We clean hospitals, schools and offices at night, and staff now carry disinfectant sprayers from room to room. We want a wheeled robot that drives a mapped route by itself and fills each room with disinfectant mist.

1. Carry 15 litres of usable water-based disinfectant. Mist at least 2.5 litres an hour, all round the robot, reaching about 1.5 m.
2. Work a 10-hour shift while misting a third of the time, or mist a whole tank without a break, on one charge.
3. Back onto our wall dock by itself and recharge within 10 hours. The dock has an infrared beacon and two sprung contacts, 27 mm apart and 106 mm above the floor. It gives 29.4 V at up to 8 A.
4. Be no wider than 550 mm or higher than 1000 mm, and turn on the spot.
5. Weigh 32 kg empty, so that two people can lift it into a van.
6. Drive at 0.7 m/s on hard indoor floors, climb wheelchair ramps of 1 in 12 with a full tank, and keep its grip over dips and humps of 8 mm.
7. See people, furniture, glass doors and stairs. From full speed on a wet floor it must stop before a wheel goes over a stair edge. A red emergency stop must cut drive and mist, and releasing it must start nothing.
8. Keep spilled or overfilled liquid, and its own mist, away from the electrics.
9. Be filled from above by hand, drained without tools and operated from a screen. Battery, fuses and worn misting parts must be changeable on site.
10. We expect to buy 800 a year, at a middle price.

The maker should be an ordinary equipment builder with machining, sheet metal, welding and assembly. Outside suppliers can cast, print, extrude, form and mould plastics and rubber, coat metal and build circuit boards.

**Design reasoning**

**What the shift asks for**

1. **Loads.** I take 54 kg with a full tank. A 5° slope covers 1 in 12. It needs 46 N for the slope, 16 N for rolling at 3 % and 27 N to gather speed at 0.5 m/s²: 89 N in all.

2. **Ultrasound makes the mist.** Boiling 2.5 L/h takes about 2.5 × 2.6 MJ / 3600 s = 1.8 kW, too much for a battery. Ultrasonic atomisers of 24 W give 0.4 L/h each. Seven would do. I fit eight, for 3.2 L/h and 192 W, so one dead disc still leaves 2.8 L/h.

3. **Energy sets the battery.** Computers, sensors and wheels draw about 49 W. Misting adds (192 + 10) / 0.95 = 213 W. A tank lasts 15 / 3.2 = 4.7 h and needs about 1230 Wh. The pack is lithium-ion, 25.2 V × 55 Ah = 1386 Wh, of which I count 90 %, or 1247 Wh. It weighs 6.1 kg; iron-phosphate cells would weigh about 10 kg.

**Stacking liquid over electrics in a 500 mm circle**

4. **A round body.** A 500 mm square sweeps 707 mm as it turns. A circle turns within its own width.

5. **Battery low, tank above.** Fifteen litres in the 138 mm high base would need a floor 330 mm square, but only 210 mm is free between the wheel carriers. So the battery goes there and the tank stands at mid-height. A drip tray under the tank drains by its own hose to the floor.

6. **Plates on posts.** A 4 mm steel base, two 4 mm aluminium decks and a 3 mm aluminium top ring are joined by 17 mm hexagon posts. The covers carry no tank load, and each storey can be built on the bench. A welded frame would need machining after welding to line up the wheel guides.

7. **The lidar looks out of a waist.** On top it would block the filler and miss low furniture. In a slot about 265 mm up it sees chair and table legs. The waist is closed behind, where two posts, the pipes and the cables pass.

**Keeping grip without lifting the castors**

8. **Two driven wheels on the centre line.** They turn the robot on the spot without steering gear. Each is a 165 mm hub servo on a 330 mm track. At 0.7 m/s it turns at 81 rpm. It needs 89 / 2 × 0.0825 = 3.7 N m and is rated 6.5 N m, so there is no reducer.

9. **The wheels are sprung.** Rigid wheels among five castors would hang over a dip. Each aluminium carrier slides ±10 mm on two 12 mm stainless guides, in bushes 84 mm apart. Two springs of 1.68 N/mm, pressed 20 mm, give 67 N. With 33 N of own weight, each tyre presses with 100 N. At a friction of 0.7 both grip with 140 N.

10. **Stiffer springs would cost stability.** The empty robot weighs about 358 N, so 158 N stays on the castors. Four 50 mm castors stand at the corners. A 70 mm castor further forward takes the weight thrown on it in a stop.

**Making mist from a moving pool**

11. **A shallow cup above the tank.** Atomisers need a steady depth, which a tank that empties can't give. A pump lifts liquid into the cup, and a standpipe holds it 35 mm deep and returns the rest. Ribs part the pool into ten cells, so a stop raises a wave of about 15 mm (estimate). The air port starts 30 mm above the standpipe's rim.

12. **Air has its own duct.** A fan draws it through a filter in the back and a closed duct into the cup. Mist goes under a baffle, up a riser and out of 60 slots round the top. The filler runs down the middle of the riser, under a twist-off cap.

13. **Overfilling.** A buzzer sounds at the full float. Beyond that, an overflow in the tank's roof leads through the waist to a mouth under the base. For filling, a catch pan of vacuum-formed ABS slides in under it from behind, so the robot is filled away from its dock. At 170 × 400 mm and 30 mm high it passes between the rear castors and under the sensors, which end 36 mm above the floor, and it holds about 1.5 L. Before a start the screen asks whether the pan is out.

**Seeing and stopping**

14. **Sensors.** Five twin sonars in front and two behind see glass. Four cliff sensors sit under the base. Two more look down and ahead, tilted by 44°, and meet the floor 300 mm in front of the middle castor. On a wet floor (friction 0.4) the grip is 80 N, so the robot slows at 80 / 54 = 1.48 m/s². It stops in 0.7² / (2 × 1.48) = 165 mm, plus 35 mm of reaction: 200 mm. Sight of only 200 mm would leave no margin. With 300 mm, 265 mm are left for braking. That takes 0.7² / (2 × 0.265) = 0.92 m/s², or 50 N, so a friction of 0.25 is enough.

15. **Emergency stop.** Its two contacts drop two relays in series, and either relay cuts wheels and mist. A separate reset button must be pressed before anything restarts.

**Processes for 800 a year**

- Skirt, lower shell, body, service door and catch pan: vacuum-formed ABS, since these are large, simple skins and their tools are cheap.
- Sensor ring, head, top deck and mist parts: injection moulded, because they need bosses, ribs and sealing faces that formed sheet can't give. The mist parts are PP, the head is PC-ABS.
- Tank: rotationally moulded HDPE, 3.5 mm thick, a closed vessel in one piece.
- Plates and brackets: laser-cut, and bent where needed. Posts: turned from bar. Carriers: milled.
- Bought: hub servos, driver, castors, battery, computers, sensors, pump, atomisers, fan, valves, switches and connectors.

**Cables and hoses**

- The trunk climbs the closed back of the waist. Wheel leads have slack for the suspension.
- The mist board hangs on edge under the top ring, and its leads rise to it, so drops run away from its plugs.
- The head unplugs at two connectors. A short hose joins the tank to a drain tap in a recess at the side.

**Assembly**

1. Castors, floor sensors, driver, motion board and battery strap on the base plate; then wheel modules, posts and skirt.
2. Middle deck with computer and lidar; then power board, waist covers and upper deck.
3. Tray, tank, straps and overflow; then the top ring with duct and mist board, and the cup.
4. Band, body and head; then hood, top deck and cap. The battery then goes in from below, and the rear door comes last.

**Service**

- The battery drops out on its tray. A rear door opens on fuses and plugs.
- With four screws out, the top deck lifts off with bowl and filler. The hood's thumb screws then free the way to the atomisers.

**Check against the brief**

1. Usable liquid: about 15.1 L by estimate (17.7 L at the full float, less what lies under the low float and in the cup); to be tested. Mist rate: met, 3.2 L/h rated. Reach of 1.5 m: to be tested.
2. Shift: 490 Wh + 3.3 h × 213 W = about 1200 of 1247 Wh. Whole tank: about 1230 Wh. On paper a new pack covers both, but with under 4 % to spare; to be tested with a new and an aged pack. One that has lost 5 % gives 1185 Wh, too little for either, so I ask the buyer: how early may it be replaced? A larger one adds mass and charging time.
3. Charging: met by calculation. The computers take 1.4 of the 8 A, so 55 Ah / 6.6 A = 8.3 h, plus about 0.7 h of taper, makes 9 h with the computers on. Docking: to be tested.
4. Size: met, 501 mm over the charging contacts and 880 mm high. Turning on the spot: met, by driving the wheels in opposite directions.
5. Empty mass: missed. Chassis 28.7, wheels with carriers 6.8, castor forks and wheels 0.8 and small moving parts 0.2 make 36.5 kg. The battery is the heaviest part, and both the shift and a whole tank need it. So 4.5 kg must come off elsewhere, first from base plate, decks and posts, whose stiffness then has to be worked out again. So has tipping in a stop, as only 314 − 200 = 114 N would stay on the castors. Until then three people lift it, at 36.5 / 3 = 12.2 kg each.
6. Speed and dry ramp: met, 89 N against 140 N of grip; at the ramp's foot the wheels drop about 7 mm and still grip with 107 N. Grip over dips: met; 8 mm down, the springs still give 40 N a wheel, and both tyres grip with 103 N. Humps: met for the driven wheels, which have 10 mm of upward travel. A sharp 8 mm edge, of a hump or a dip, asks a 50 mm castor for √(25² − 17²) / 17 = 1.08 times its load. With a full tank a pair carries about (530 − 200) / 2 = 165 N and needs 178 N of push, more than the 140 N of grip. So from a standstill it is missed, and the castors must be larger; whether momentum carries them over at speed is to be tested. On a wet ramp 80 N holds speed (62 N) but not a brisk start.
7. Stair edge on a wet floor: met by calculation, as 300 mm of sight less 200 mm of stopping leaves 100 mm; to be tested with a full tank. Until those stops are passed, the controller holds wet routes near stairs to 0.5 m/s. Detection of people, furniture and glass: to be tested. Emergency stop: met on paper by the circuit; to be tested.
8. Liquid and mist: separated by tray, overflow and duct; to be tested with water. An ignored buzzer would end with liquid on the floor, where someone can slip on it, so the catch pan comes with the robot. More than about 1.5 L of overflow still reaches the floor, and so does what the drip tray drains, as its hose ends 128 mm off centre, beside the pan. Both stay open: the filler needs a float valve that shuts it at the full mark, and the tray's hose must end over the pan.
9. Filling through the twist-off cap, draining by the hand tap, the 5 inch touch screen, fuses behind the rear door and atomisers under the top deck: met. Changing the battery: missed until there is a lift stand, since the robot must be raised for it. The stand must lock, carry the robot by its tyres and castors and be open under the hatch; its steadiness is to be tested. The model below doesn't have this stand, the catch pan, the lighter frame, the larger castors, the float valve or the moved tray hose yet, and all six hold up its release.
10. Volume: 800 a year is about three robots a working day, which one tool for each formed or moulded part can supply; the assembly time is still to be worked out. Price: not costed; parts, tools and labour must be priced before release.

design.py (build123d, millimetres) builds the pieces and their assembly, and ends with product, the parts list, where each made piece names the folder of its shop programs. Its other words: bodies: what moves as one, the first standing still; joins: how the copies of a body hold; joints: a tree, each at 0 in the pose drawn; holds_by: the pair that keeps a setting, or hand, or load; stops: copies that meet at the end of a range; rolls: how it runs on the floor; springs: their two ends; cables: drawn only; order: each copy with the way it comes from, and how far; show: about six seconds of the product at work; along: threaded on before the wire is fixed; in_place: wound, tied or threaded where it sits; carries: the load of its use; yearly: how many are made in a year; spec: the ratings, loads, sizes and flows of such a product; turn: leaves its place by turning; drives: what moves each axis; tools: tool points with their payload. Part 1 of 5:

FILE: design.py
"""Wheeled disinfection robot: a round differential-drive base, a 15 L tank and an ultrasonic mister."""
import math
from functools import cache

from build123d import *


UP = (Align.CENTER, Align.CENTER, Align.MIN)
DOWN = (Align.CENTER, Align.CENTER, Align.MAX)


def polar(radius, angle, *height):
    return (radius * math.cos(math.radians(angle)), radius * math.sin(math.radians(angle)), *height)


def pair(x, y, centre=(0, 0)):
    return [(centre[0] - x, centre[1] + y), (centre[0] + x, centre[1] + y)]


def four(x, y, centre=(0, 0)):
    return pair(x, -y, centre) + pair(x, y, centre)


def shifted(places, centre):
    return [(centre[0] + x, centre[1] + y) for x, y in places]


# ---------------------------------------------------------------- sizes
# The robot drives toward -y. A profile is a line of (radius, height, round) with the material on its left.

# Fasteners
CLEAR = {3: 3.4, 4: 4.5, 5: 5.5, 6: 6.6}  # clearance holes, ISO 273 medium
PITCH = {3: 0.5, 4: 0.7, 5: 0.8, 6: 1, 12: 1.5, 27: 1.5}
CLINCH_HOLE, CLINCH_D, CLINCH_H, CLINCH_SHANK = 5.4, 7.9, 2, 0.9  # self-clinching nut M4
STUD_HOLE = 4.2  # self-clinching standoff M3
INSERT_D, INSERT_L, INSERT_BOSS_D = 5, 8, 10  # brass insert M4, set in hot
PILOT, PIN_DRAFT = {2.9: 2.3, 3.5: 2.8, 4.2: 3.4}, 0.6  # cored holes for thread-forming screws
BUTTON_HEAD = {4: (7.6, 2.2, 2.5), 5: (9.5, 2.75, 3), 6: (10.5, 3.3, 4)}  # ISO 7380: diameter, height, key
PAN_HEAD = {2.9: (5.5, 2.4), 3: (5.6, 2.4), 3.5: (6.6, 2.9), 4.2: (8, 3.5)}  # diameter, height

# Frame: four plates on hexagon posts
BASE_T, DECK_T, PLATE, SHEET = 4, 4, 3, 2  # thickness of the base plate, the two decks, the top ring and brackets
POST_FLATS, POST_THREAD, POST_TAP, POST_DRILL, POST_CHAMFER = 17, 6, 18, 22, 0.4
BASE_POST, WAIST_POST, UPRIGHT, HEAD_POST = 138, 99, 360, 120  # lengths between the shoulders
POST_SEAT, REAMED = 8, "H7"  # jig-drilled holes that locate posts and guides
POST_SPIGOT = (POST_SEAT - 0.04, 2.5)  # shorter than a plate is thick, so that the screw clamps the plate
HEAD_SPIGOT, SPIGOT_HOLE = (9, 3), 10  # on the head posts: locates the head and takes the screw's force off the plastic
BASE_Z = 63  # undersides of the plates
BASE_TOP = BASE_Z + BASE_T
MIDDLE_Z = BASE_TOP + BASE_POST
MIDDLE_TOP = MIDDLE_Z + DECK_T
UPPER_Z = MIDDLE_TOP + WAIST_POST
UPPER_TOP = UPPER_Z + DECK_T
TOP_RING_Z = UPPER_TOP + UPRIGHT
TOP_RING_TOP = TOP_RING_Z + PLATE
BASE_R, DECK_R, TOP_RING_R, TOP_RING_BORE = 228, 236, 196, 118
EDGE_BREAK, FINGER_D = 0.4, 20  # under the base plate, round every opening that a finger enters
BASE_POSTS = four(108, 165)
WAIST_POSTS = pair(75, -65) + pair(140, 150)
UPRIGHTS = [polar(178, a) for a in (45, 135, 225, 315)]
HEAD_POSTS = [polar(152, a) for a in (45, 135, 225, 315)]
TRUNK_Y, TRUNK_SLOT = 188, (80, 24)  # cable way up the back
BASE_WAY_Y, BASE_WAY = 44, (130, 18)  # cable way into the base
HEAD_SOCKETS, HEAD_SOCKET_D = [polar(146, a) for a in (65, 25)], 16  # GX16 connectors in the top ring: switches, display
TIE_HOLE, TIE_X, TIE_OFFSET = 5, 25, 8  # for cable ties, beside each way
GROMMET_HOLE, GROMMET_BORE, GROMMET_FLANGE, GROMMET_LIP, GROMMET_BARB, EDGING_T = 20, 15, 2.5, 2, 0.6, 1
AIR_WINDOWS, AIR_WINDOW = pair(185, 0), (50, 150, 15)  # in the middle deck

# Drive and suspension
TYRE_D, TYRE_W, TYRE_ROUND, TRACK = 165, 45, 13, 330  # 6.5 inch hub servo
AXLE_Z = TYRE_D / 2
AXLE_D, AXLE_FLATS, AXLE_LENGTH, AXLE_SHOULDER = 16, 12, 36, 3.5
RIM_R, ROTOR_BORE_R, ROTOR_COVER, MAGNET_T, STACK, AIR_GAP, STATOR_TEETH = 68, 63, 3, 3, 22, 0.5, 27
HUB_BEARING = (17, 35, 10)  # 6003-2RS
CARRIER_W, CARRIER_L, CARRIER_H, CARRIER_Z, CARRIER_ROUND = 34, 120, 40, 85, 6
CARRIER_X = TRACK / 2 - TYRE_W / 2 - AXLE_SHOULDER - CARRIER_W / 2
AXLE_SLOT = AXLE_D + 0.2
CAP_L, CAP_H, CAP_GAP, CAP_SCREW_Y, CAP_TAP, CAP_DRILL = 48, 20, 1, 17, 18, 22
CAP_Z = CARRIER_Z - CAP_GAP - CAP_H
SEAT_CHAMFER = 0.4
TUBE_D, TUBE_BORE, TUBE_L, TUBE_SEAT, TUBE_OVERSIZE = 20, 13, 95, 18, 0.05  # holds the bushes 84 apart, so that the slide stays free under the wheel's thrust
BUSH_BORE, BUSH_D, BUSH_L, BUSH_FLANGE, BUSH_T, BUSH_OVERSIZE = 12, 14, 12, 20, 1, 0.06
GUIDE_D, GUIDE_Y, GUIDE_FLATS, TRAVEL = BUSH_BORE - 0.08, 45, (10, 8), 10  # flats for a spanner: across, long
GUIDES = four(CARRIER_X, GUIDE_Y)
STOP_D, STOP_BORE = 18, 11.5  # rubber tube, stretched over the guide
REBOUND_STOP = CARRIER_Z - BUSH_T - TRAVEL - BASE_TOP
BUMP_STOP = MIDDLE_Z - (CARRIER_Z + TUBE_L + BUSH_T + TRAVEL)
# The springs press the tyres down for grip on a wet floor, and leave the empty robot enough weight on its castors for a cliff stop
SPRING_D, SPRING_WIRE, SPRING_COILS, SPRING_FREE = 26, 2, 7, 100
SPRING_FITTED = MIDDLE_Z - CARRIER_Z - CARRIER_H
WHEEL_WELL, CAP_WELL, WELL_ROUND = (53, 176), (42, 56), 6

# Castors
CASTOR_R, CASTOR_ANGLE, REAR_CASTOR_ANGLE, CASTOR_TOE = 202, 38.5, 45, 42
CASTOR_D, CASTOR_W, CASTOR_TRAIL, CASTOR_RACE, CASTOR_PIN, CASTOR_AXLE, FORK_T = 50, 22, 23, 40, 8, 6, 2
CASTOR_PLATE, CASTOR_PITCH, RACE_TOP, RACE_H = 48, 36, 5, 4
# bearing from the centre, heading of the trail, side of the brake lever
CASTORS = [(180 + CASTOR_ANGLE, 90 - CASTOR_TOE, -1), (-CASTOR_ANGLE, 90 + CASTOR_TOE, 1),
           (180 - REAR_CASTOR_ANGLE, CASTOR_TOE - 90, 1), (REAR_CASTOR_ANGLE, -90 - CASTOR_TOE, -1)]
CASTOR_SCREWS = [tuple((Rot(0, 0, a) * Pos(p)).position)[:2] for a, _, _ in CASTORS for p in four(CASTOR_PITCH / 2, CASTOR_PITCH / 2, (CASTOR_R, 0))]
NOSE_D, NOSE_W, NOSE_HUB_D, NOSE_TRAIL, NOSE_H, NOSE_LEG = 70, 22, 47, 18, 92, 4  # the middle castor
NOSE_AT, NOSE_HEADING, NOSE_WELL_D = (NOSE_TRAIL, -168), 180, 96
BRIDGE_W, BRIDGE_SPAN, BRIDGE_FOOT, BRIDGE_SCREW_X = 56, 98, 78, 69
BRIDGE_LINE = [(-BRIDGE_FOOT, 0), (-BRIDGE_SPAN / 2, 0), (-BRIDGE_SPAN / 2, NOSE_H - BASE_TOP), (BRIDGE_SPAN / 2, NOSE_H - BASE_TOP), (BRIDGE_SPAN / 2, 0), (BRIDGE_FOOT, 0)]
BRIDGE_HOLES = four(BRIDGE_SCREW_X, CASTOR_PITCH / 2)
CLIFF_D, CLIFF_Z, CLIFF_STUD = 22, 36, 11
SIDE_CLIFFS = pair(211, -42)
REAR_CLIFFS, RECEIVER_AT = pair(92, 192), (0, 185)  # for backing onto the dock and its infrared beacon
CLIFF_SENSORS = SIDE_CLIFFS + REAR_CLIFFS
M12_HOLE = 12.2

# Skirt
WALL = 3
SKIRT_Z, SEAM_Z = BASE_Z - WALL, 132
SEAM_GAP = 1.2  # at the trimmed edge of a formed cover
SKIRT = [(0, SKIRT_Z), (232, SKIRT_Z, 6), (247, 88, 8), (250, SEAM_Z - SEAM_GAP)]
TONGUES, TONGUE_W, TONGUE_T, TONGUE_FOOT, TONGUE_LAP = 8, 30, 2.5, 11, 4.5  # bonded in the skirt, they centre and back the lower shell's lip
SKIRT_OPENING_R, TAB_R, TAB_W, TAB_ANGLES = 227, 215, 24, (10, 90, 170, 240, 300)
SKIRT_SCREWS = [polar(TAB_R, a) for a in TAB_ANGLES]
POD_Z, POD_W, POD_H, POD_ROUND, POD_GAP = 106, 66, 25, 9.5, 0.7
POD_PITCH = 22
POD_ANGLES = [k * POD_PITCH for k in range(-2, 3)]
CONTACT_ANGLE, REAR_POD_ANGLE = 180, 156  # three more pods at the back: the charging contacts between two sonars
SONAR_ANGLES = [-REAR_POD_ANGLE, *POD_ANGLES, REAR_POD_ANGLE]
POD_EARS, POD_BACK, POD_SCREW_X, POD_BOSS_D, POD_PILOT = 80, 236, 27.5, 6, 8.5
EYE_X, EYE_D, EYE_LENS_D, EYE_HOLE = 13.5, 15.4, 11.5, 15.8  # twin sensor elements
SONAR_FACE, SONAR_PLATE, SONAR_CASE = 248.3, (64, 22, 1.6), (44, 20, 5)
CONTACT_D, CONTACT_L, CONTACT_TAP, CONTACT_DRILL = 15, 14, 9.5, 12.5
CONTACT_SHANK = (6.4, SHEET)  # through the insulating plate, so that the screw clamps the lead's lug on brass

# Lower shell and waist
WAIST_TOP = 295
LOWER_SHELL = [(250, SEAM_Z), (249.7, 139, 4), (246, 143, 2), (243, 239, 5), (171, 245, 10), (133, 264, 28), (127, WAIST_TOP, 6), (0, WAIST_TOP)]
SPINE = [(241.5, 228), (238, WAIST_TOP, 7), (0, WAIST_TOP)]  # closes the waist behind the lidar's view
SPINE_FRONT = [(300, 300), (32, 300), (14, 246, 45), (-60, 222)]  # its face sweeps up from the shoulder: y, z
SPINE_ROUND = 5.5
WAIST_HOLE_D = 22
SPRUE_WAY_D = 12  # in the middle of the waist's top: room for the stub of the sensor ring's sprue
SHELL_SCREWS = [(0, -105), polar(205, 16), polar(205, 164)]
LIDAR_AT, LIDAR_FOOT_D, LIDAR_D, LIDAR_TOP_D, LIDAR_HOLE_D = (0, -186), 97, 85, 81, 98.5
LIDAR_FOOT_Z, LIDAR_HEAD_Z, LIDAR_TOP_Z = 243, 250, 279
LIDAR_CAP, LIDAR_SEAM = 3.5, 0.6  # height of the head's cap; width and depth of the seam under it
LIDAR_Z, LIDAR_SCREWS, LIDAR_SPINDLE, DRIVER_WAY = 231, four(20, 20), 20, 8  # unscrewed from below, it lifts out through the waist
LIDAR_BRACKET_W, LIDAR_SPAN, LIDAR_FOOT, LIDAR_FOOT_HOLES = 64, 64, 50, four(44, 24)
LIDAR_LINE = [(-LIDAR_FOOT, 0), (-LIDAR_SPAN / 2, 0), (-LIDAR_SPAN / 2, LIDAR_Z - MIDDLE_TOP - SHEET), (LIDAR_SPAN / 2, LIDAR_Z - MIDDLE_TOP - SHEET), (LIDAR_SPAN / 2, 0), (LIDAR_FOOT, 0)]

# Service door at the back, for fuses and plugs
DOOR_Z, DOOR_W, DOOR_H, DOOR_ROUND, DOOR_GAP = 217, 280, 130, 15, 0.8
DOOR_ANGLES, DOOR_LEAN, DOOR_BRACKET_R = (-28, 28), 1.8, 240.7
DOOR_BRACKET_W, DOOR_FOOT, DOOR_LEG, DOOR_SCREW_RISE, DOOR_FOOT_HOLES = 22, 26, 24, 16, pair(5.5, -19)
DOOR_LINE = [(-DOOR_FOOT, 0), (0, 0), polar(DOOR_LEG, 90 + DOOR_LEAN)]
DOOR_BRACKETS = [Rot(0, 0, a) * Pos(0, DOOR_BRACKET_R, MIDDLE_TOP) for a in DOOR_ANGLES]
DOOR_SCREW = Rot(DOOR_LEAN - 90, 0, 0) * Pos(0, -DOOR_SCREW_RISE)  # on a bracket's outer face, z outward
DOOR_FOOT_SCREWS = [tuple((place * Pos(p)).position)[:2] for place in DOOR_BRACKETS for p in DOOR_FOOT_HOLES]

# Sensor ring, window and band
BAND_Z, BODY_Z, LAP, BAND_R = 359, 371, 3, 245
BAND_TOP = BODY_Z + 6  # of the spigot that centres the body
SENSOR_RING = [(0, WAIST_TOP), (243.8, WAIST_TOP, 6), (BAND_R, BAND_Z + LAP)]
RING_SCREWS = [polar(212, a) for a in (68, 112, 215, 325)]
RIB_ANGLES, RIB_FROM, RIB_T, RIB_H, BOSS_D, BOSS_PILOT = (16, 68, 112, 164, 215, 255, 285, 325), 115, 1.8, 9.5, 8.4, 11  # the ribs bear on the upper deck when the robot is lifted by its waist
WINDOW_Z, WINDOW_W, WINDOW_H, WINDOW_BORDER = 331, 122, 34, 4
BAND = [(BAND_R - 1.2, BAND_Z), (BAND_R, BAND_Z), (BAND_R - 0.2, BODY_Z), (240.6, BODY_Z), (240.1, BAND_TOP), (237.7, BAND_TOP),
        (238, BODY_Z - WALL), (241.6, BODY_Z - WALL), (241.9, BAND_Z + LAP + 0.3), (BAND_R - 1.5, BAND_Z + LAP + 0.3)]
BAND_KEY = 10  # a lug at the back of the band, in a notch of the ring
STEREO_BODY, STEREO_BACK, STEREO_FACE, STEREO_SCREW_X = (100, 20, 24), 212, 244.6, 20
STEREO_BRACKET_W, STEREO_FOOT, STEREO_FOOT_HOLES = 60, 26, pair(20, 17)
STEREO_LINE = [(0, WINDOW_Z + 10 - UPPER_TOP), (0, 0), (STEREO_FOOT, 0)]

# Two range sensors look down and ahead through the ring's floor. They meet the floor 300 ahead of the nose wheel,
# and from 0.7 m/s the robot stops in 135 (50 ms, then 2.5 m/s2), or within 200 when it is full and the floor is wet
DROP_ANGLES, DROP_R, DROP_TILT, DROP_ALONG = (-28, 28), 186, 44, 17
DROP_SENSOR, DROP_SCREWS = (35, 18, 13), pair(13, 0)
DROP_BRACKET_W, DROP_FOOT, DROP_RAMP, DROP_FOOT_HOLES = 36, 18, 26, pair(10, -10)
DROP_LINE = [(-DROP_FOOT, 0), (0, 0), polar(DROP_RAMP, DROP_TILT)]
DROP_BRACKETS = [Rot(0, 0, 180 + a) * Pos(0, DROP_R, UPPER_TOP) for a in DROP_ANGLES]
DROP_SEAT = Rot(DROP_TILT, 0, 0) * Pos(0, DROP_ALONG)  # under a bracket's ramp; the beam runs along -z
DROP_FOOT_SCREWS = [tuple((place * Pos(p)).position)[:2] for place in DROP_BRACKETS for p in DROP_FOOT_HOLES]
DROP_DECK_WAY, DROP_RING_WAY = (209, 40, 28), (225, 30, 18)  # radius, width and length

# Body
RIM_Z, DIP_Z, RIM_ROUND, BODY_OPENING_R = 718, 692, 7, 168
BODY = [(244, BODY_Z + SEAM_GAP), (243.3, 385, 12), (231, 400, 8), (195, RIM_Z + 8), (0, RIM_Z + 8)]
DIP_TOP_X, DIP_FLOOR_X, DIP_ROUND = 151, 112, 25
RIM = [(300, RIM_Z), (DIP_TOP_X, RIM_Z, DIP_ROUND), (DIP_FLOOR_X, DIP_Z, DIP_ROUND), (-DIP_FLOOR_X, DIP_Z, DIP_ROUND), (-DIP_TOP_X, RIM_Z, DIP_ROUND), (-300, RIM_Z)]
BODY_SCREWS = [polar(177, a) for a in (-8, 60, 120, 188)]

# Head
HEAD_TOP, HEAD_OPENING_R = TOP_RING_TOP + HEAD_POST + WALL, 134  # the bowl and the hood lift out through the opening
HEAD_BLEND = WALL / 2  # in the corners between its walls, against cracks
HEAD_SEAM, HEAD_TAPE = 2.2, 3  # foam tape on the body's rim: fitted and free thickness
HEAD = [(192.2, DIP_Z - 2), (191.7, 707), (171.3, HEAD_TOP, 3), (0, HEAD_TOP)]
HEAD_BAND = [(190.5, DIP_Z - 2), (193.2, DIP_Z - 2), (192.8, 706.5), (190.5, 708.5)]
SCREEN_Z, SCREEN_W, SCREEN_H, SCREEN_ROUND = 750.5, 138, 77, 13  # the rebate for the flat lens
SCREEN_Y, SCREEN_TILT, SCREEN_LIP, SCREEN_LEDGE, SCREEN_GAP = 183, 12.6, 1.2, 2.6, 0.4  # its boss leans with the cone
DECK_TOP = 811
CAMERA_Z, CAMERA_D, CAMERA_LENS_D, CAMERA_BEZEL_D, CAMERA_L = 801.5, 8, 13, 17, 10
BROW_W, BROW_ROUND, BROW_Z = 100, 12, 788  # the raised tab round the camera
BROW = [(168.6, HEAD_TOP - 1), (171, BROW_Z), (173.3, BROW_Z), (172.6, DECK_TOP), (169, DECK_TOP)]
CAMERA_FACE = 173.2
TUNNEL_Y, TUNNEL_WALL = (168.3, 158, 148), 1.7  # keeps the camera and its lead dry: front, end of the roof, back
TUNNEL_FOOT, TUNNEL_FLARE = HEAD_TOP - WALL - HEAD_BLEND, 1  # its flanks lean 4 degrees, so that the deck's mould shuts cleanly in the notch over it
DECK_TAPE = (164.5, 167.5, 1.5, 1)  # under the deck's rim: inner and outer radius, free and fitted thickness
LENS_T, FOIL_T, DISPLAY_GAP = 2, 0.3, 0.3  # the panel lies 2.6 under the finger
DISPLAY, DISPLAY_BOX, DISPLAY_SCREWS = (120, 66, 5), (104, 52, 16), (44, 18)  # 5 inch panel with its computer
DISPLAY_DEEP = DISPLAY[2] + DISPLAY_BOX[2]
# The lens's face and the display's back: x across, y up the slope, z toward the viewer
SCREEN_PLANE = Plane((0, -SCREEN_Y, SCREEN_Z), (1, 0, 0), (0, *polar(1, 180 - SCREEN_TILT)))
DISPLAY_PLANE = SCREEN_PLANE.offset(-LENS_T - FOIL_T - DISPLAY_GAP - DISPLAY_DEEP)
SCREEN_BRACKET_W, SCREEN_SCREWS = 16, pair(DISPLAY_SCREWS[0], -137)
SCREEN_RISE = (HEAD_TOP - WALL - DISPLAY_PLANE.origin.Z) / math.cos(math.radians(SCREEN_TILT))
SCREEN_LINE = [(19, 0), (0, 0), polar(SCREEN_RISE + DISPLAY_SCREWS[1] + 7, 270 - SCREEN_TILT)]
PANEL_W, PANEL_Y, PANEL_TOP, PANEL_Z, PANEL_LEAN = 90, 183, 787, 762, 1.5  # flat for the switches at the back
STOP_X, STOP_HOLE, SWITCH_X, SWITCH_HOLE = -17, 22.3, 25, 20  # IEC 60947-5-1 hole; round rocker hole
SWITCH_Z, RESET_Z, RESET_HOLE = 771, 746, 12.2

# Top deck and turret
THIN_WALL = 2.5
DECK_Z, BASIN_Z = 806.5, 778
TOP_DECK = [(166.9, HEAD_TOP), (166.5, DECK_TOP, 3), (153, DECK_TOP, 3), (148, DECK_Z, 2), (121, DECK_Z, 4), (103, BASIN_Z, 4), (0, BASIN_Z)]
DECK_BEAD = [(166, HEAD_TOP), (167.7, HEAD_TOP), (167.6, 801.5), (166, 802.3)]
SLOTS, SLOT_W, SLOT_FROM, SLOT_TO, SLOT_DOT_R = 60, 3, 105.5, 115, 118
WELLS, WELL_D = [polar(141, a) for a in (37, 143)], 26
POCKETS, POCKET = [(156, -7), (156, 187)], (15, 22, 3)  # radius and bearing; size
DECK_SCREWS = WELLS + [polar(*p) for p in POCKETS]
DECK_HOLE = 5  # wide for M4: deck and head shrink differently, by up to 0.9 from screw to screw
TURRET_Z, TURRET_TOP = 772.4, 880
TURRET = [(44.6, TURRET_Z), (44.2, 819, 1.5), (42, 820.5, 0.5), (35.6, 865.5, 1.5), (33.2, 866.5, 0.5), (31.8, TURRET_TOP, 2.5), (0, TURRET_TOP)]
TURRET_BORE = [(42, TURRET_Z), (41.5, 816), (39.6, 819), (33.3, 863), (30.7, 865), (29.5, TURRET_TOP - THIN_WALL, 1), (0, TURRET_TOP - THIN_WALL)]
TURRET_STEP_Z, TURRET_STEP, DIMPLE_D = 804, 0.4, 4
TURRET_HOLE_R, LUG_R, LUG_W, LUG_RAMP, LUG_STOP, TWIST = 45.4, 49.5, 14, (6, 1.6), 2.5, 60  # bayonet

# Tank
TRAY_FEET, TRAY_FOOT_D, TRAY_FOOT_H = [polar(131, a) for a in range(0, 360, 60)], 24, 3  # the tank stands on them, and a spill runs round them
TANK_Z, TANK_TOP, NECK_TOP, TANK_WALL, TANK_PARTING, TANK_MOUTH_R = UPPER_TOP + WALL + TRAY_FOOT_H, 544, 578, 3.5, 432, 55
# Its belly swells gently over the tray, so that a spill follows the wall down into it; four flats clear uprights and straps
TANK = [(0, TANK_Z + 12), (108, TANK_Z + 8, 8), (118, TANK_Z, 10), (157, TANK_Z, 18), (158, 346, 12), (181, 386, 30), (182, TANK_PARTING, 200), (179, TANK_TOP, 36),
        (69, TANK_TOP, 6), (68, NECK_TOP, 7), (0, NECK_TOP)]
TANK_FLAT, TANK_FLAT_ROUND = [(159, TANK_Z), (162, TANK_PARTING, 100), (158, NECK_TOP)], 12
TRAY_TOP = 350
TRAY = [(0, UPPER_TOP + 6), (106, UPPER_TOP + 6, 4), (114, UPPER_TOP, 6), (163, UPPER_TOP, 6), (167, TRAY_TOP)]
BUFFER_D, BUFFER_L = 40, 30  # rubber sleeves on the uprights: they press 2 into the tank's side and take its sway
TANK_PAD, TANK_PAD_X = (20, 5, 3.5), 88  # foam under the straps: diameter, free and fitted thickness
DRAIN_R, DRAIN_BEARING = 130, 153
TANK_DRAIN, TRAY_DRAIN, DRAIN_BODY_D, DRAIN_WAY = polar(DRAIN_R, DRAIN_BEARING), (128, 76), 16, 30  # no fitting touches the upper deck
TANK_OUTLET_D, TRAY_OUTLET_D = 12, 10
LEVEL_AT, LEVEL_PLUG_D, RETURN_D = polar(122, 200), 23, 10
LEVEL_PLUG_L, LEVEL_STEM, LEVEL_FLOAT, LEVEL_DEPTHS = 10, 217, (20, 14), (13, 200)  # the full and the low float: between them lie the usable 15 L and the cup's filling
# Push-in seals in the walls of tank and tray: hole and bore. Each is squeezed by a fifth, and lets the tank's size vary
NECK_SEAL, LEVEL_SEAL, RETURN_SEAL, OVERFLOW_SEAL, TRAY_SEAL = (2 * TANK_MOUTH_R, 101), (30, 21.4), (17, 8.4), (25, 16.4), (23, 14.4)
STRAP_Y, STRAP_W, STRAP_SPAN, STRAP_FOOT, STRAP_SCREW_X, STRAP_RISE = 95, 20, 300, 175, 167, TANK_TOP + TANK_PAD[2] - UPPER_TOP
STRAP_LINE = [(-STRAP_FOOT, 0), (-STRAP_SPAN / 2, 0), (-STRAP_SPAN / 2, STRAP_RISE), (STRAP_SPAN / 2, STRAP_RISE), (STRAP_SPAN / 2, 0), (STRAP_FOOT, 0)]

# Overflow: its mouth lies in the tank's roof, so only what is poured into a brim-full tank runs to the floor.
# It is at the tank's side, where a stop raises no wave, and 30 below the cup's floor
OVERFLOW_D, OVERFLOW_WALL, OVERFLOW_BEND, OVERFLOW_AT, OVERFLOW_HEADING, OVERFLOW_REACH = 18, 1, 36, (-60, 186), -111, 185
OVERFLOW_FOOT, OVERFLOW_TOP, OVERFLOW_MOUTH = 76, 563, TANK_TOP - TANK_WALL - 1  # heights
OVERFLOW_PORT = shifted([polar(OVERFLOW_REACH, OVERFLOW_HEADING)], OVERFLOW_AT)[0]
ELBOW_D, ELBOW_BORE, ELBOW_SOCKET_D, ELBOW_SEAT, ELBOW_L = 24, 15.4, 30, 17, 42  # the pipe's end and the socket's mouth, from the stem
PIPE_GROMMET, DUCKBILL_D, DUCKBILL_WAY = (24, 18.4), 22, 26

# Drain: a short hose, clipped on barbs at both ends, leads to a tap in a recess behind the waist, which is worked from outside
RECESS, RECESS_Z, RECESS_BACK = (60, 52, 8), 252, 198  # size at its back, height of its middle, radius of its back
RECESS_DRAFT, RECESS_MOUTH, RECESS_FLANGE = 3, 2.3, 8.3  # its floor falls outward; the shell's opening and the flange are so much larger than its back
RECESS_TURN = Rot(0, 0, DRAIN_BEARING + 90)  # from the front to its place
TAP_Z, TAP_L, TAP_FLATS, TAP_BALL, TAP_BORE, TAP_HOLE = 243, 28, 20, 12, 6, 13.5
TAP_THREAD, TAP_PITCH, TAP_THREAD_L, TAP_NUT = 13.157, 1.337, 10, (18, 5)  # G1/4; the nut's flats and height
HOSE_D, HOSE_BORE, HOSE_BEND, TAIL_L, HOSE_GRIP, CLIP_W, OUTLET_L = 12, 8, 32, 20, 18, 7, 18
TANK_TAIL_Z, TAP_TAIL_R = TANK_Z - OUTLET_L - TAIL_L, RECESS_BACK - TAP_THREAD_L - TAIL_L  # tips of the two tails

# Mist unit
CUP_Z, LIQUID_DEPTH, FLANGE_R = 585, 35, 130.5
CUP_FLOOR, CUP_TOP = CUP_Z + WALL, TOP_RING_TOP + WALL
CUP = [(0, CUP_Z), (114, CUP_Z, 4), (117, CUP_TOP)]
AIR_PORT, AIR_PORT_Z = (62, 15, 4), 661  # in the back of the cup, 27 over the running level
# A ring and ribs part the pool into a cell for each station, fed through a slit: a stop from 0.7 m/s raises a wave of 15 at most
CELLS, CELL_R, CELL_TOP, CELL_WALL, CELL_SLIT = 10, 65, 646, (3.3, 1.2), (2, 4.1)  # wall and slit: at the floor and at the top
GLAND_Y, GLAND_Z, GLAND_PAD_D, GLAND_NUT_Y = 117, 658, 19, 113  # for the pump's lead, in the front of the cup
GLAND_THREAD, GLAND_FLATS, GLAND_D, GLAND_H, GLAND_NUT_H = 8, 15, 16.8, 22, 3  # M12 x 1.5
LEAD_GROMMET = (12, 4)  # slit: the plug passes its hole, then it closes round the lead
WEIR = [(26.4, CUP_Z), (29.4, CUP_Z), (29, CUP_FLOOR + LIQUID_DEPTH), (26.9, CUP_FLOOR + LIQUID_DEPTH)]
SPIGOT = [(49.2, CUP_Z - 18), (50.2, CUP_Z - 18), (51.3, CUP_Z - 14.5), (51.55, CUP_Z + 1), (48.9, CUP_Z + 1)]
STATION_R, SOCKET_H, SOCKET_D, VALVE_D = 92, 8, 21, 28  # the valve is round, and clears the tank's neck at any angle
# Each atomiser is drawn up to a pad by a ring nut; a flat in its hole keeps its lead pointing outward
ATOMISER_THREAD, ATOMISER_FLAT, ATOMISER_PLAY, ATOMISER_D, ATOMISER_H, ATOMISER_NUT = 27, 12.5, 0.2, 40, 22, (35, 5)
ATOMISER_Z, ATOMISER_LEAD = CUP_Z - 1, 6  # the pads' face, and the lead below it
ATOMISER_NECK = CUP_FLOOR - ATOMISER_Z + ATOMISER_NUT[1]
ATOMISER_ANGLES = (36, 72, 108, 144, -36, -72, -108, -144)
VALVE_AT, FLOAT_AT, PIPE_AT = (STATION_R, 0), (-STATION_R, 0), (0, 39)
SOCKET_Z = CUP_Z - SOCKET_H
PIPE_D, PIPE_WALL, PUMP_D, PUMP_H, PUMP_Z, PUMP_Y, PUMP_SOCKET = 12, 1.5, 42, 55, TANK_Z + 19, 26, 12  # the pump hangs 4 over the tank's floor
PUMP_INLET = (4, 3)  # it draws through slots in its foot: width and height
PIPE_L = CUP_Z - PUMP_Z - PUMP_H
HOOD_SCREWS = [polar(125, a) for a in range(0, 360, 60)]
# Gaskets of closed-cell EPDM foam, squeezed by a third: inner and outer radius, free and fitted thickness
HOOD_GASKET, BOWL_GASKET, TURRET_GASKET = (113, 119.5, 3, 2), (122.4, 126.4, 4, 2.7), (41.2, 45.2, 4, 2.7)
HOOD_Z, HOOD_PAD_D = CUP_TOP + HOOD_GASKET[3], 9  # the screws clamp through the pads
HOOD_TOP = HOOD_Z + WALL
RISER_TOP, BAFFLE_Z = 738, 645
RISER = [(44.6, BAFFLE_Z), (46.8, BAFFLE_Z), (47.5, HOOD_Z), (47.5, HOOD_TOP), (46.5, RISER_TOP), (44.9, RISER_TOP), (43.9, HOOD_TOP), (43.9, HOOD_Z)]
HOOD_LIP = [(111.1, HOOD_Z - 8), (112.9, HOOD_Z - 8), (113.5, HOOD_Z + 1), (110.9, HOOD_Z + 1)]
BOWL_TOP = DECK_Z - THIN_WALL - BOWL_GASKET[3]
# The bowl is screwed up to bosses under the deck: they set its gasket's squeeze, and it stiffens the deck's front, which has no screw
BOWL_SCREWS, BOWL_HOLE, BOWL_BOSS_D, BOWL_BOSS_H, BOWL_PILOT = [polar(129.6, a) for a in range(0, 360, 60)], 3.8, 6.2, 7.5, 8  # wide holes: bowl and deck shrink differently
BOWL_FLANGE_R, BOWL_SEAT = HEAD_OPENING_R - 1, DECK_Z - THIN_WALL - BOWL_BOSS_H
BOWL_FLANGE_Z = BOWL_SEAT - THIN_WALL
BOWL_OUTSIDE = [(43.6, RISER_TOP - 15), (44.45, RISER_TOP - 12), (44.7, RISER_TOP), (48, RISER_TOP), (118.5, 749.5, 8), (120, 789), (125.3, BOWL_FLANGE_Z)]  # stepped in, for the driver
BOWL = [*BOWL_OUTSIDE, (BOWL_FLANGE_R, BOWL_FLANGE_Z), (BOWL_FLANGE_R, BOWL_SEAT), (125.6, BOWL_SEAT), (125.5, BOWL_TOP), (123, BOWL_TOP), (122.9, 795), (117.5, 790), (116.1, 751.7, 5.5),
        (47.8, RISER_TOP + THIN_WALL), (42.5, RISER_TOP + THIN_WALL, 3), (42.2, RISER_TOP - 15)]
FILLER_TOP, FILLER_Z, FILLER_FLANGE_R, FILLER_WALL = TURRET_Z - TURRET_GASKET[3], 640, 62, 2.2
FILLER = [(0, FILLER_Z), (22.5, FILLER_Z, 3), (25, 745, 8), (40.6, 761, 4), (40.8, FILLER_TOP)]
FILLER_COLLAR = [(38.7, FILLER_TOP), (41, FILLER_TOP), (40.8, FILLER_TOP + 8), (38.9, FILLER_TOP + 8)]  # carries the turret's gasket
FILLER_SCREWS = [polar(57, a) for a in (90, 225, 315)]
STRAINER_HOLE, STRAINER_RINGS = 3, ((5.5, 6), (11, 12), (16.5, 18))

# Air comes through a filter in the body's back and a closed duct to the cup, apart from the electrics
BLOWER_S, BLOWER_H, BLOWER_PITCH, BLOWER_BORE, BLOWER_HUB, BLADES = 60, 25, 50, 57, 31, 7
BLOWER_SCREWS, BLOWER_BOSS_H = four(BLOWER_PITCH / 2, BLOWER_PITCH / 2), 7
DUCT_S, DUCT_ROUND, DUCT_Y, DUCT_TAPE, WEEP_D, WEEP_Y = 73, 5, 158, (4, 2.8), 3, 128  # foam tape at both ends: free and fitted thickness
DUCT_Z, DUCT_SCREWS = TOP_RING_Z - DUCT_S / 2, pair(DUCT_S / 2 + 3, DUCT_Y)
DUCT_PLANE = Plane((0, DUCT_Y, DUCT_Z), (-1, 0, 0), (0, 1, 0))  # the blower's seat, z outward
FILTER_S, FILTER_H, GUARD_T, FILTER_PAD, INTAKE = 62, 10, 2, (55, 7), 65

# Electrics
BATTERY, BATTERY_Y = (180, 152, 124), 85  # one charge mists a whole tank
BATTERY_HATCH, BATTERY_TOP = (BATTERY[0] + 3, BATTERY[1] + 7, 2), BASE_Z + BATTERY[2]  # the battery goes in from below, on its tray
LANE_Z, LANE_FRONT = BATTERY_TOP + 8, BATTERY_Y - BATTERY[1] / 2 - 9  # cables pass between battery and middle deck, and drop in front of the battery
BATTERY_PAD, BATTERY_PAD_X = (30, 3, 2), 70  # foam: diameter, free and fitted thickness
BATTERY_STRAP_W, BATTERY_FOOT, BATTERY_SCREWS = 32, 114, four(106, 8)
BATTERY_SPAN, BATTERY_RISE = BATTERY[0] / 2 + 0.5, BATTERY_TOP + BATTERY_PAD[2] - BASE_TOP
BATTERY_STRAP_LINE = [(-BATTERY_FOOT, 0), (-BATTERY_SPAN, 0), (-BATTERY_SPAN, BATTERY_RISE), (BATTERY_SPAN, BATTERY_RISE), (BATTERY_SPAN, 0), (BATTERY_FOOT, 0)]
BATTERY_TRAY_W, BATTERY_TRAY_HALF, BATTERY_WALL = 170, BATTERY[1] / 2 + SHEET + 0.5, 18
BATTERY_EARS, BATTERY_EAR_Y = (214, 24), (-38, 58)  # the ears pass behind the axle caps and the rear castors' wheels
BATTERY_TRAY_SCREWS = [at for y in BATTERY_EAR_Y for at in pair(100, y)]
BATTERY_TRAY_LINE = [(-BATTERY_TRAY_HALF, BATTERY_WALL), (-BATTERY_TRAY_HALF, 0), (BATTERY_TRAY_HALF, 0), (BATTERY_TRAY_HALF, BATTERY_WALL)]
DRIVER, DRIVER_AT, DRIVER_SCREWS = (134, 90, 31), (0, -85), (73, 30)
DRIVER_WINDOW, DRIVER_WINDOW_Y = (120, 50, WELL_ROUND), -75  # lightens the base plate; the driver's foot covers it
COMPUTER, COMPUTER_AT, COMPUTER_SCREWS = (120, 100, 36), (0, -35), (37.5, 37.5)  # VESA 75
SPEAKER_AT, SPEAKER_W, SPEAKER_PITCH, SPEAKER_DEEP = (104, -100), 40, 33, 18
BOARD_T, PLUG_H, STANDOFF, TALL_STANDOFF, BOARD_HOLE = 1.6, 7, 8, 40, {3: 3.2, 4: 4.3}
POWER_BOARD, POWER_BOARD_AT, POWER_BOARD_HOLES = (170, 100), (0, 114), four(80.5, 45.5) + [(0, -45.5), (0, 45.5)]
CONVERTER, CONVERTER_AT, CONVERTER_SCREWS, CONVERTER_LEADS = (56, 100, 32), (198, 0), (20, 56), {"in": 12, "out": -12}  # the upper deck takes its heat
# The mist board hangs on edge under the top ring, behind its bracket and above the tank; every lead rises to it
MIST_BOARD, MIST_BOARD_Z, MIST_BOARD_HOLES = (130, 56), 637, four(60.5, 20.5) + [(0, -2)]
MIST_BRACKET_X, MIST_BRACKET_W, MIST_BRACKET_LINE, MIST_BRACKET_HOLES = 146, 134, [(22, 0), (0, 0), (0, -68)], [(13, -45), (13, 45)]
MIST_BRACKET_SCREWS = shifted(MIST_BRACKET_HOLES, (MIST_BRACKET_X, 0))
MOTION_BOARD, MOTION_BOARD_HOLES = (158, 72), four(*DRIVER_SCREWS)  # stacked over the servo driver
MOTION_BOARD_PLACE = Pos(*DRIVER_AT, BASE_TOP + SHEET + TALL_STANDOFF)
POWER_BOARD_PLACE = Pos(*POWER_BOARD_AT, MIDDLE_TOP + STANDOFF)
MIST_BOARD_PLACE = Plane((MIST_BRACKET_X + SHEET + STANDOFF, 0, MIST_BOARD_Z), (0, 1, 0), (1, 0, 0)).location
POWER_STANDOFFS = [tuple((POWER_BOARD_PLACE * Pos(p)).position)[:2] for p in POWER_BOARD_HOLES]
MIST_STANDOFFS = [(y, MIST_BOARD_Z - TOP_RING_Z + z) for y, z in MIST_BOARD_HOLES]  # on the bracket
MAIN_FUSE_AT, FUSE_PEG = (7, 35), 2.4  # its holder's peg goes through the power board
# middles of the keyed sockets on each board
POWER_SOCKETS = {"battery": (28, 35), "wheels": (-74, -8), "mist": (-58, 0), "charge": (76, 33), "switch": (62, 14), "stop": (30, 12),
                 "computer": (-24, -39), "screen": (-12, -39), "sensors": (12, -39), "link": (58, -39), "standby": (76, -14)}

MOTION_SOCKETS = {"side left": (-60, 29), "side right": (60, 29), "rear left": (-60, 16), "rear right": (60, 5), "front left": (-32, 29), "front right": (26, 29), "beacon": (-46, 16),
                  "computer": (-46, 29), "driver": (46, 29), "link": (6, 29), "sonar": (-60, 2), "supply": (60, -29), "mist": (60, 18)}
MIST_SOCKETS = {"power": (47, -17), "bus": (25, -19), "standby": (15, -19), "tank": (-35, -19), "cup": (-45, -19), "pump": (-10, 19), "valve": (0, 19), "blower": (10, 19),
                **{a: (math.copysign(10 + abs(a) / 3.6, a), 19) for a in ATOMISER_ANGLES}}

# Drilled holes of each plate: diameter, pitch if tapped or fit if reamed, places
STEREO_FOOT_SCREWS = shifted(STEREO_FOOT_HOLES, (0, -STEREO_BACK))
BASE_TAPS = [(4, PITCH[4], shifted(BRIDGE_HOLES, NOSE_AT) + shifted(BATTERY_SCREWS + BATTERY_TRAY_SCREWS, (0, BATTERY_Y)) + SKIRT_SCREWS),
             (3, PITCH[3], four(SPEAKER_PITCH / 2, SPEAKER_PITCH / 2, SPEAKER_AT)), (POST_SEAT, REAMED, GUIDES), (POST_SEAT, None, BASE_POSTS)]
MIDDLE_TAPS = [(3, PITCH[3], POWER_STANDOFFS + shifted(LIDAR_FOOT_HOLES, LIDAR_AT) + DOOR_FOOT_SCREWS), (POST_SEAT, REAMED, GUIDES), (POST_SEAT, None, BASE_POSTS + WAIST_POSTS)]
UPPER_TAPS = [(3, PITCH[3], four(*CONVERTER_SCREWS, CONVERTER_AT) + STEREO_FOOT_SCREWS + DROP_FOOT_SCREWS), (CLINCH_HOLE, None, four(STRAP_SCREW_X, STRAP_Y)), (POST_SEAT, None, WAIST_POSTS + UPRIGHTS)]
TOP_RING_TAPS = [(CLINCH_HOLE, None, HOOD_SCREWS + BODY_SCREWS), (POST_SEAT, None, UPRIGHTS + HEAD_POSTS)]


# ---------------------------------------------------------------- sketches that several pieces use

def inset(profile, wall):
    """The line that lies `wall` to the left of a profile; its rounds keep their centres."""
    ways = [(Vector(*b[:2]) - Vector(*a[:2])).normalized() for a, b in zip(profile, profile[1:])]
    lefts = [Vector(-way.Y, way.X) for way in ways]
    line = []
    for k, (x, z, *radius) in enumerate(profile):
        if 0 < k < len(ways):
            shift = (lefts[k - 1] + lefts[k]) * (wall / (1 + lefts[k - 1].dot(lefts[k])))
            radius = [r - math.copysign(1, ways[k - 1].cross(ways[k]).Z) * wall for r in radius]
        else:
            left = lefts[min(k, len(ways) - 1)]
            shift = Vector(wall / left.X, 0) if abs(left.X) > abs(left.Y) else Vector(0, wall / left.Y)
        line.append((x + shift.X, z + shift.Y, *radius))
    return line


def outline(corners, plane=Plane.XZ):
    """A closed figure; a third number rounds that corner."""
    with BuildSketch(plane) as figure:
        Polygon(*[corner[:2] for corner in corners], align=None)
        for x, z, *radius in corners:
            if radius and radius[0] > 0:
                fillet(figure.vertices().sort_by_distance((x, z, 0))[0], radius[0])
    return figure.sketch


def section(profile, wall=0):
    """The half section from the axis out to a profile, or to `wall` inside it."""
    line = inset(profile, wall) if wall else list(profile)
    return outline(line + [(0, end[1]) for end in (line[-1], line[0]) if end[0]])


def strip(line, thickness, plane=Plane.XZ):
    """The edge of a sheet that lies left of a line, bent at an inner radius of one thickness."""
    ways = [Vector(*b) - Vector(*a) for a, b in zip(line, line[1:])]
    radii = [(2 if a.cross(b).Z > 0 else 1) * thickness for a, b in zip(ways, ways[1:])]
    near = [line[0], *[(*corner, r) for corner, r in zip(line[1:-1], radii)], line[-1]]
    far = inset(near, thickness)
    for k in (0, -1):  # square ends
        far[k] = tuple(Vector(*line[k]) + Vector(-ways[k].Y, ways[k].X).normalized() * thickness)[:2]
    return outline(near + far[::-1], plane)


def oblong(width, height, radius, z, grow=0, y=0):
    """A rounded opening seen from the front, on a plane that looks toward -y."""
    with BuildSketch(Plane.XZ.offset(-y)) as figure:
        with Locations((0, z)):
            if 2 * radius < height:
                RectangleRounded(width + 2 * grow, height + 2 * grow, radius + grow)
            else:
                SlotOverall(width + 2 * grow, height + 2 * grow)
    return figure.sketch


def patch(profile, figure, outer, inner):
    """What a figure cuts from the front of a round shell, between two depths under its skin."""
    with BuildPart() as piece:
        extrude(figure, 300, dir=(0, -1, 0))
        revolve(section(profile, outer), Axis.Z, mode=Mode.INTERSECT)
        revolve(section(profile, inner), Axis.Z, mode=Mode.SUBTRACT)
    return piece.part


def circles(*groups, plane=Plane.XY):
    """Round holes or bosses: each group is a diameter and its places."""
    with BuildSketch(plane) as figure:
        for diameter, places in groups:
            with Locations(*places):
                Circle(diameter / 2)
    return figure.sketch


def tapped(taps):
    return [(thread, places) for thread, _, places in taps]


def tie_holes(y, way):
    return TIE_HOLE, pair(TIE_X, y + way[1] / 2 + TIE_OFFSET)


def level(z):
    return Plane.XY.offset(z)


def drop_ways(radius, width, length, z=0):
    """Openings for the front cliff sensors' beams."""
    with BuildSketch(level(z)) as ways:
        with Locations(*[Rot(0, 0, a) * Pos(0, -radius) for a in DROP_ANGLES]):
            RectangleRounded(width, length, 3)
    return ways.sketch


# ---------------------------------------------------------------- covers

def skirt_opening():
    with BuildSketch(level(SKIRT_Z)) as opening:
        Circle(SKIRT_OPENING_R)
        with Locations(*[Rot(0, 0, a) * Pos(TAB_R + TAB_W / 2, 0) for a in TAB_ANGLES]):
            SlotCenterToCenter(TAB_W, TAB_W, mode=Mode.SUBTRACT)
        fillet([v for v in opening.vertices() if abs(math.hypot(v.X, v.Y) - SKIRT_OPENING_R) < 0.01 and abs(v.Y) > 1], 5)
    return opening.sketch


def make_skirt():
    with BuildPart() as skirt:
        revolve(section(SKIRT), Axis.Z)
        revolve(section(SKIRT, WALL), Axis.Z, mode=Mode.SUBTRACT)
        extrude(skirt_opening(), WALL + 1, mode=Mode.SUBTRACT)
        extrude(circles((CLEAR[4], SKIRT_SCREWS), plane=level(SKIRT_Z)), WALL, mode=Mode.SUBTRACT)
        for angle in (*SONAR_ANGLES, CONTACT_ANGLE):
            extrude(oblong(POD_W, POD_H, POD_ROUND, POD_Z, POD_GAP, y=-200).rotate(Axis.Z, angle), 60, mode=Mode.SUBTRACT)
    return skirt.part


def tongue_skin(z, depth):
    """A point that lies `depth` under the skirt's upper cone."""
    (r0, z0, _), (r1, z1) = SKIRT[2:]
    return r0 + (r1 - r0) * (z - z0) / (z1 - z0) - depth, z


def make_seam_tongue():
    low, edge, top = SEAM_Z - TONGUE_FOOT, SKIRT[-1][1], SEAM_Z + TONGUE_LAP
    with BuildPart() as tongue:  # its tip is tapered as a lead-in
        revolve(outline([tongue_skin(low, WALL + TONGUE_T), tongue_skin(low, WALL), tongue_skin(edge, WALL), tongue_skin(SEAM_Z, WALL + 0.3),
                         tongue_skin(top, WALL + 1.4), tongue_skin(top, WALL + TONGUE_T)]), Axis.Z)
        extrude(oblong(TONGUE_W, top - low, 3, (low + top) / 2), 300, mode=Mode.INTERSECT)
    return tongue.part


def make_pod():
    back = Plane.XZ.offset(POD_BACK)
    with BuildPart() as pod:
        add(patch(SKIRT, oblong(POD_W, POD_H, POD_ROUND, POD_Z), 0.3, WALL + 1))
        add(patch(SKIRT, oblong(POD_EARS, POD_H, POD_ROUND, POD_Z), WALL, WALL + 2))  # ears, bonded inside the skirt
        add(patch(SKIRT, oblong(POD_W, POD_H, POD_ROUND, POD_Z, -THIN_WALL), THIN_WALL, 2 * WALL), mode=Mode.SUBTRACT)
        extrude(circles((POD_BOSS_D + 0.6, pair(POD_SCREW_X, POD_Z)), plane=back), POD_PILOT + 0.6, taper=-1)
        extrude(circles((PILOT[2.9], pair(POD_SCREW_X, POD_Z)), plane=back), POD_PILOT, taper=PIN_DRAFT, mode=Mode.SUBTRACT)
        extrude(circles((EYE_HOLE, pair(EYE_X, POD_Z)), plane=back), 20, mode=Mode.SUBTRACT)
    return pod.part


def spine(wall):
    front = inset(SPINE_FRONT, wall)
    with BuildPart() as block:
        revolve(section(SPINE, wall), Axis.Z)
        extrude(outline(front + [(front[0][0], front[-1][1])], Plane.YZ), 300, both=True, mode=Mode.INTERSECT)
        flanks = block.edges().filter_by(GeomType.CIRCLE, reverse=True).filter_by(GeomType.LINE, reverse=True)
        fillet(flanks + [block.edges().filter_by(Axis.X).sort_by(Axis.Z)[-1]], SPINE_ROUND - wall)
    return block.part


@cache
def lower_shell_form(wall=0):
    with BuildPart() as form:
        revolve(section(LOWER_SHELL, wall), Axis.Z)
        add(spine(wall))
    return form.part


def waist_ways(z):
    """Ways for the posts, the drains and the cable trunk through the waist."""
    with BuildSketch(level(z)) as ways:
        with Locations(*WAIST_POSTS, TANK_DRAIN, TRAY_DRAIN, OVERFLOW_AT):
            Circle(WAIST_HOLE_D / 2)
        with Locations((0, TRUNK_Y)):
            SlotOverall(*TRUNK_SLOT)
    return ways.sketch


def make_lower_shell():
    with BuildPart() as shell:
        add(lower_shell_form())
        add(lower_shell_form(WALL), mode=Mode.SUBTRACT)
        extrude(waist_ways(WAIST_TOP), -WALL, mode=Mode.SUBTRACT)
        extrude(circles((CLEAR[4], SHELL_SCREWS), (SPRUE_WAY_D, [(0, 0)]), plane=level(WAIST_TOP)), -WALL, mode=Mode.SUBTRACT)
        extrude(circles((LIDAR_HOLE_D, [LIDAR_AT]), plane=level(WAIST_TOP)), MIDDLE_TOP - WAIST_TOP, mode=Mode.SUBTRACT)
        extrude(oblong(DOOR_W, DOOR_H, DOOR_ROUND, DOOR_Z, y=150), 150, dir=(0, 1, 0), mode=Mode.SUBTRACT)
        extrude(RECESS_TURN * oblong(*RECESS, RECESS_Z, RECESS_MOUTH, y=-RECESS_BACK), 60, mode=Mode.SUBTRACT)
    return shell.part


def behind_the_waist(wall):
    """The lower shell where it is round from skirt to sensor ring."""
    with BuildPart() as form:
        revolve(section(LOWER_SHELL, wall), Axis.Z)
        revolve(section(SPINE, wall), Axis.Z)
    return form.part


def recess_hollow(wall=0):
    with BuildPart() as hollow:
        extrude(oblong(*RECESS, RECESS_Z, wall, y=wall - RECESS_BACK), 70, taper=-RECESS_DRAFT)
        fillet(hollow.faces().sort_by(Axis.Y)[-1].edges(), 2 + wall)
    return hollow.part


def make_tap_recess():
    with BuildPart() as recess:  # it opens to the front; its flange is bonded inside the lower shell
        extrude(oblong(*RECESS, RECESS_Z, RECESS_FLANGE, y=-RECESS_BACK), 70)
        add(behind_the_waist(WALL + 2), mode=Mode.SUBTRACT)
        add(recess_hollow(THIN_WALL))
        add(behind_the_waist(WALL), mode=Mode.INTERSECT)
        add(recess_hollow(), mode=Mode.SUBTRACT)
        extrude(circles((TAP_HOLE, [(0, TAP_Z)]), plane=Plane.XZ.offset(RECESS_BACK)), -THIN_WALL, mode=Mode.SUBTRACT)
    return recess.part


def make_service_door():
    with BuildPart() as door:
        extrude(oblong(DOOR_W, DOOR_H, DOOR_ROUND, DOOR_Z, -DOOR_GAP, y=150), 150, dir=(0, 1, 0))
        add(lower_shell_form(), mode=Mode.INTERSECT)
        add(lower_shell_form(WALL), mode=Mode.SUBTRACT)
        with Locations(*[place * DOOR_SCREW for place in DOOR_BRACKETS]):
            Cylinder(CLEAR[5] / 2, 4 * WALL, mode=Mode.SUBTRACT)  # wide for M4, so that the gap can be set
    return door.part


def make_sensor_ring():
    floor = WAIST_TOP + WALL
    with BuildPart() as ring:
        revolve(section(SENSOR_RING), Axis.Z)
        revolve(section(SENSOR_RING, WALL), Axis.Z, mode=Mode.SUBTRACT)
        revolve(outline([(BAND_R - 1.6, BAND_Z), (BAND_R + 1, BAND_Z), (BAND_R + 1, BAND_Z + LAP), (BAND_R - 2, BAND_Z + LAP)]), Axis.Z, mode=Mode.SUBTRACT)  # lap for the band, tapered as a lead-in
        half = BAND_KEY / 2 + 0.1
        extrude(outline([(-half, BAND_Z), (half, BAND_Z), (half + 0.1, BAND_Z + LAP), (-half - 0.1, BAND_Z + LAP)]), BAND_R, dir=(0, 1, 0), mode=Mode.SUBTRACT)
        for angle in RIB_ANGLES:
            rib = outline([(-RIB_T / 2, floor - 1), (RIB_T / 2, floor - 1), (RIB_T / 2 - 0.15, floor + RIB_H), (0.15 - RIB_T / 2, floor + RIB_H)], Plane.YZ.offset(RIB_FROM))
            extrude(rib.rotate(Axis.Z, angle), BAND_R - WALL - RIB_FROM - 0.5)
        extrude(circles((BOSS_D, RING_SCREWS), plane=level(floor)), UPPER_Z - floor, taper=1)
        extrude(circles((BOSS_D, SHELL_SCREWS), plane=level(floor)), UPPER_Z - floor - 0.5, taper=1)
        extrude(circles((PILOT[4.2], RING_SCREWS), plane=level(UPPER_Z)), -BOSS_PILOT, taper=PIN_DRAFT, mode=Mode.SUBTRACT)
        extrude(circles((PILOT[4.2], SHELL_SCREWS), plane=level(WAIST_TOP)), BOSS_PILOT, taper=PIN_DRAFT, mode=Mode.SUBTRACT)
        extrude(waist_ways(WAIST_TOP), WALL, mode=Mode.SUBTRACT)
        extrude(drop_ways(*DROP_RING_WAY, WAIST_TOP), WALL, mode=Mode.SUBTRACT)
        add(patch(SENSOR_RING, oblong(WINDOW_W, WINDOW_H, WINDOW_H / 2, WINDOW_Z, WINDOW_BORDER), -1, 1), mode=Mode.SUBTRACT)
        extrude(oblong(WINDOW_W, WINDOW_H, WINDOW_H / 2, WINDOW_Z, 0.2, y=-200), 60, mode=Mode.SUBTRACT)
    return ring.part


def make_window():
    with BuildPart() as window:
        add(patch(SENSOR_RING, oblong(WINDOW_W, WINDOW_H, WINDOW_H / 2, WINDOW_Z), 0.5, WALL + 1))
        add(patch(SENSOR_RING, oblong(WINDOW_W, WINDOW_H, WINDOW_H / 2, WINDOW_Z, WINDOW_BORDER), WALL, WALL + 2))  # flange
        add(patch(SENSOR_RING, oblong(WINDOW_W, WINDOW_H, WINDOW_H / 2, WINDOW_Z, -THIN_WALL), WALL - 0.2, 2 * WALL), mode=Mode.SUBTRACT)
        extrude(circles((EYE_HOLE, pair(EYE_X, WINDOW_Z)), plane=Plane.XZ), 300, mode=Mode.SUBTRACT)
    return window.part


def make_band():
    with BuildPart() as band:
        revolve(outline(BAND), Axis.Z)
        with BuildSketch(level(BAND_Z + LAP + 0.4)):
            with Locations((0, BAND_R - 2)):
                Rectangle(BAND_KEY, 2)
        extrude(amount=-LAP, taper=2)
    return band.part


def under_rim(wall):
    """All that lies under the body's rim, which dips in front."""
    reach = RIM[0][0]
    with BuildPart() as block:
        extrude(outline(inset(RIM, wall) + [(-reach, 0), (reach, 0)]), reach, dir=(0, -1, 0))
        Box(2 * reach, reach, RIM_Z - wall, align=(Align.CENTER, Align.MIN, Align.MIN))
    return block.part


@cache
def body_form(wall=0):
    with BuildPart() as form:
        revolve(section(BODY, wall), Axis.Z)
        add(under_rim(wall), mode=Mode.INTERSECT)
        rim = form.edges().filter_by(lambda e: all((e @ t).Z > DIP_Z - 2 * WALL and math.hypot((e @ t).X, (e @ t).Y) > BODY_OPENING_R + 15 for t in (0, 0.5, 1)))
        fillet(rim, RIM_ROUND - wall)
    return form.part


def make_body_shell():
    with BuildPart() as shell:
        add(body_form())
        add(body_form(WALL), mode=Mode.SUBTRACT)
        extrude(circles((2 * BODY_OPENING_R, [(0, 0)]), (CLEAR[4], BODY_SCREWS), plane=level(RIM_Z)), DIP_Z - RIM_Z - 2 * WALL, mode=Mode.SUBTRACT)
        extrude(oblong(INTAKE, INTAKE, DUCT_ROUND, DUCT_Z, y=150), 100, dir=(0, 1, 0), mode=Mode.SUBTRACT)  # air intake
    return shell.part


PANEL_PLANE = Plane((0, PANEL_Y, PANEL_Z), (-1, 0, 0), (0, *polar(1, PANEL_LEAN)))  # y runs up the panel


@cache
def head_form(wall=0):
    low, top, half, flare = RIM_Z - 2 - PANEL_Z, PANEL_TOP - wall - PANEL_Z, PANEL_W / 2 - wall, 2
    with BuildPart() as panel:
        extrude(outline([(-half - flare, low), (half + flare, low), (half, top, 8 - wall), (-half, top, 8 - wall)], PANEL_PLANE.offset(-wall)), 40, dir=(0, -1, 0))
        fillet(panel.faces().sort_by(Axis.Y)[-1].edges().sort_by(Axis.Z)[1:], HEAD_BLEND + WALL - wall)
    with BuildPart() as form:
        revolve(section(HEAD, wall), Axis.Z)
        if wall:
            fillet(form.edges().sort_by(Axis.Z)[-1], HEAD_BLEND)
        add(panel.part)
        fillet(form.edges(Select.NEW), HEAD_BLEND)
    return form.part


def camera_arch(grow, front=170, back=160):
    """The camera's tunnel seen from the front, `grow` outside its bore."""
    half, top, foot = CAMERA_D / 2 + 0.5 + grow, CAMERA_Z + CAMERA_D / 2 + 0.2 + grow, TUNNEL_FOOT
    with BuildPart() as arch:
        extrude(outline([(-half - TUNNEL_FLARE, foot), (half + TUNNEL_FLARE, foot), (half, top, 2 + grow), (-half, top, 2 + grow)], Plane.XZ.offset(back)), front - back, dir=(0, -1, 0))
    return arch.part


def camera_tunnel(wall):
    front, roof, back = TUNNEL_Y
    top, foot = CAMERA_Z + CAMERA_D / 2 + 0.2 + wall, TUNNEL_FOOT
    with BuildPart() as tunnel:
        add(camera_arch(wall, front + 2 * wall + 1, back - 2 * wall - 1))
        side = [(-front - wall - 0.2, foot), (wall + 0.2 - back, foot), (wall - back, HEAD_TOP + 1 + wall / 2), (wall / 2 - roof, top), (-front - wall, top)]
        extrude(outline(side, Plane.YZ), CAMERA_D + 2 * wall, both=True, mode=Mode.INTERSECT)
    return tunnel.part


def screen_block(grow, depth, taper):
    """The screen's outline seen from the front: `grow` larger at its middle, and drawn with draft along y up to `depth` under the lens's face."""
    run = 30
    with BuildPart() as block:
        extrude(oblong(SCREEN_W, SCREEN_H, SCREEN_ROUND, SCREEN_Z, grow + run * math.tan(math.radians(taper)), y=run - SCREEN_Y), 2 * run, taper=taper)
        split(bisect_by=SCREEN_PLANE.offset(-depth), keep=Keep.BOTTOM)
    return block.part
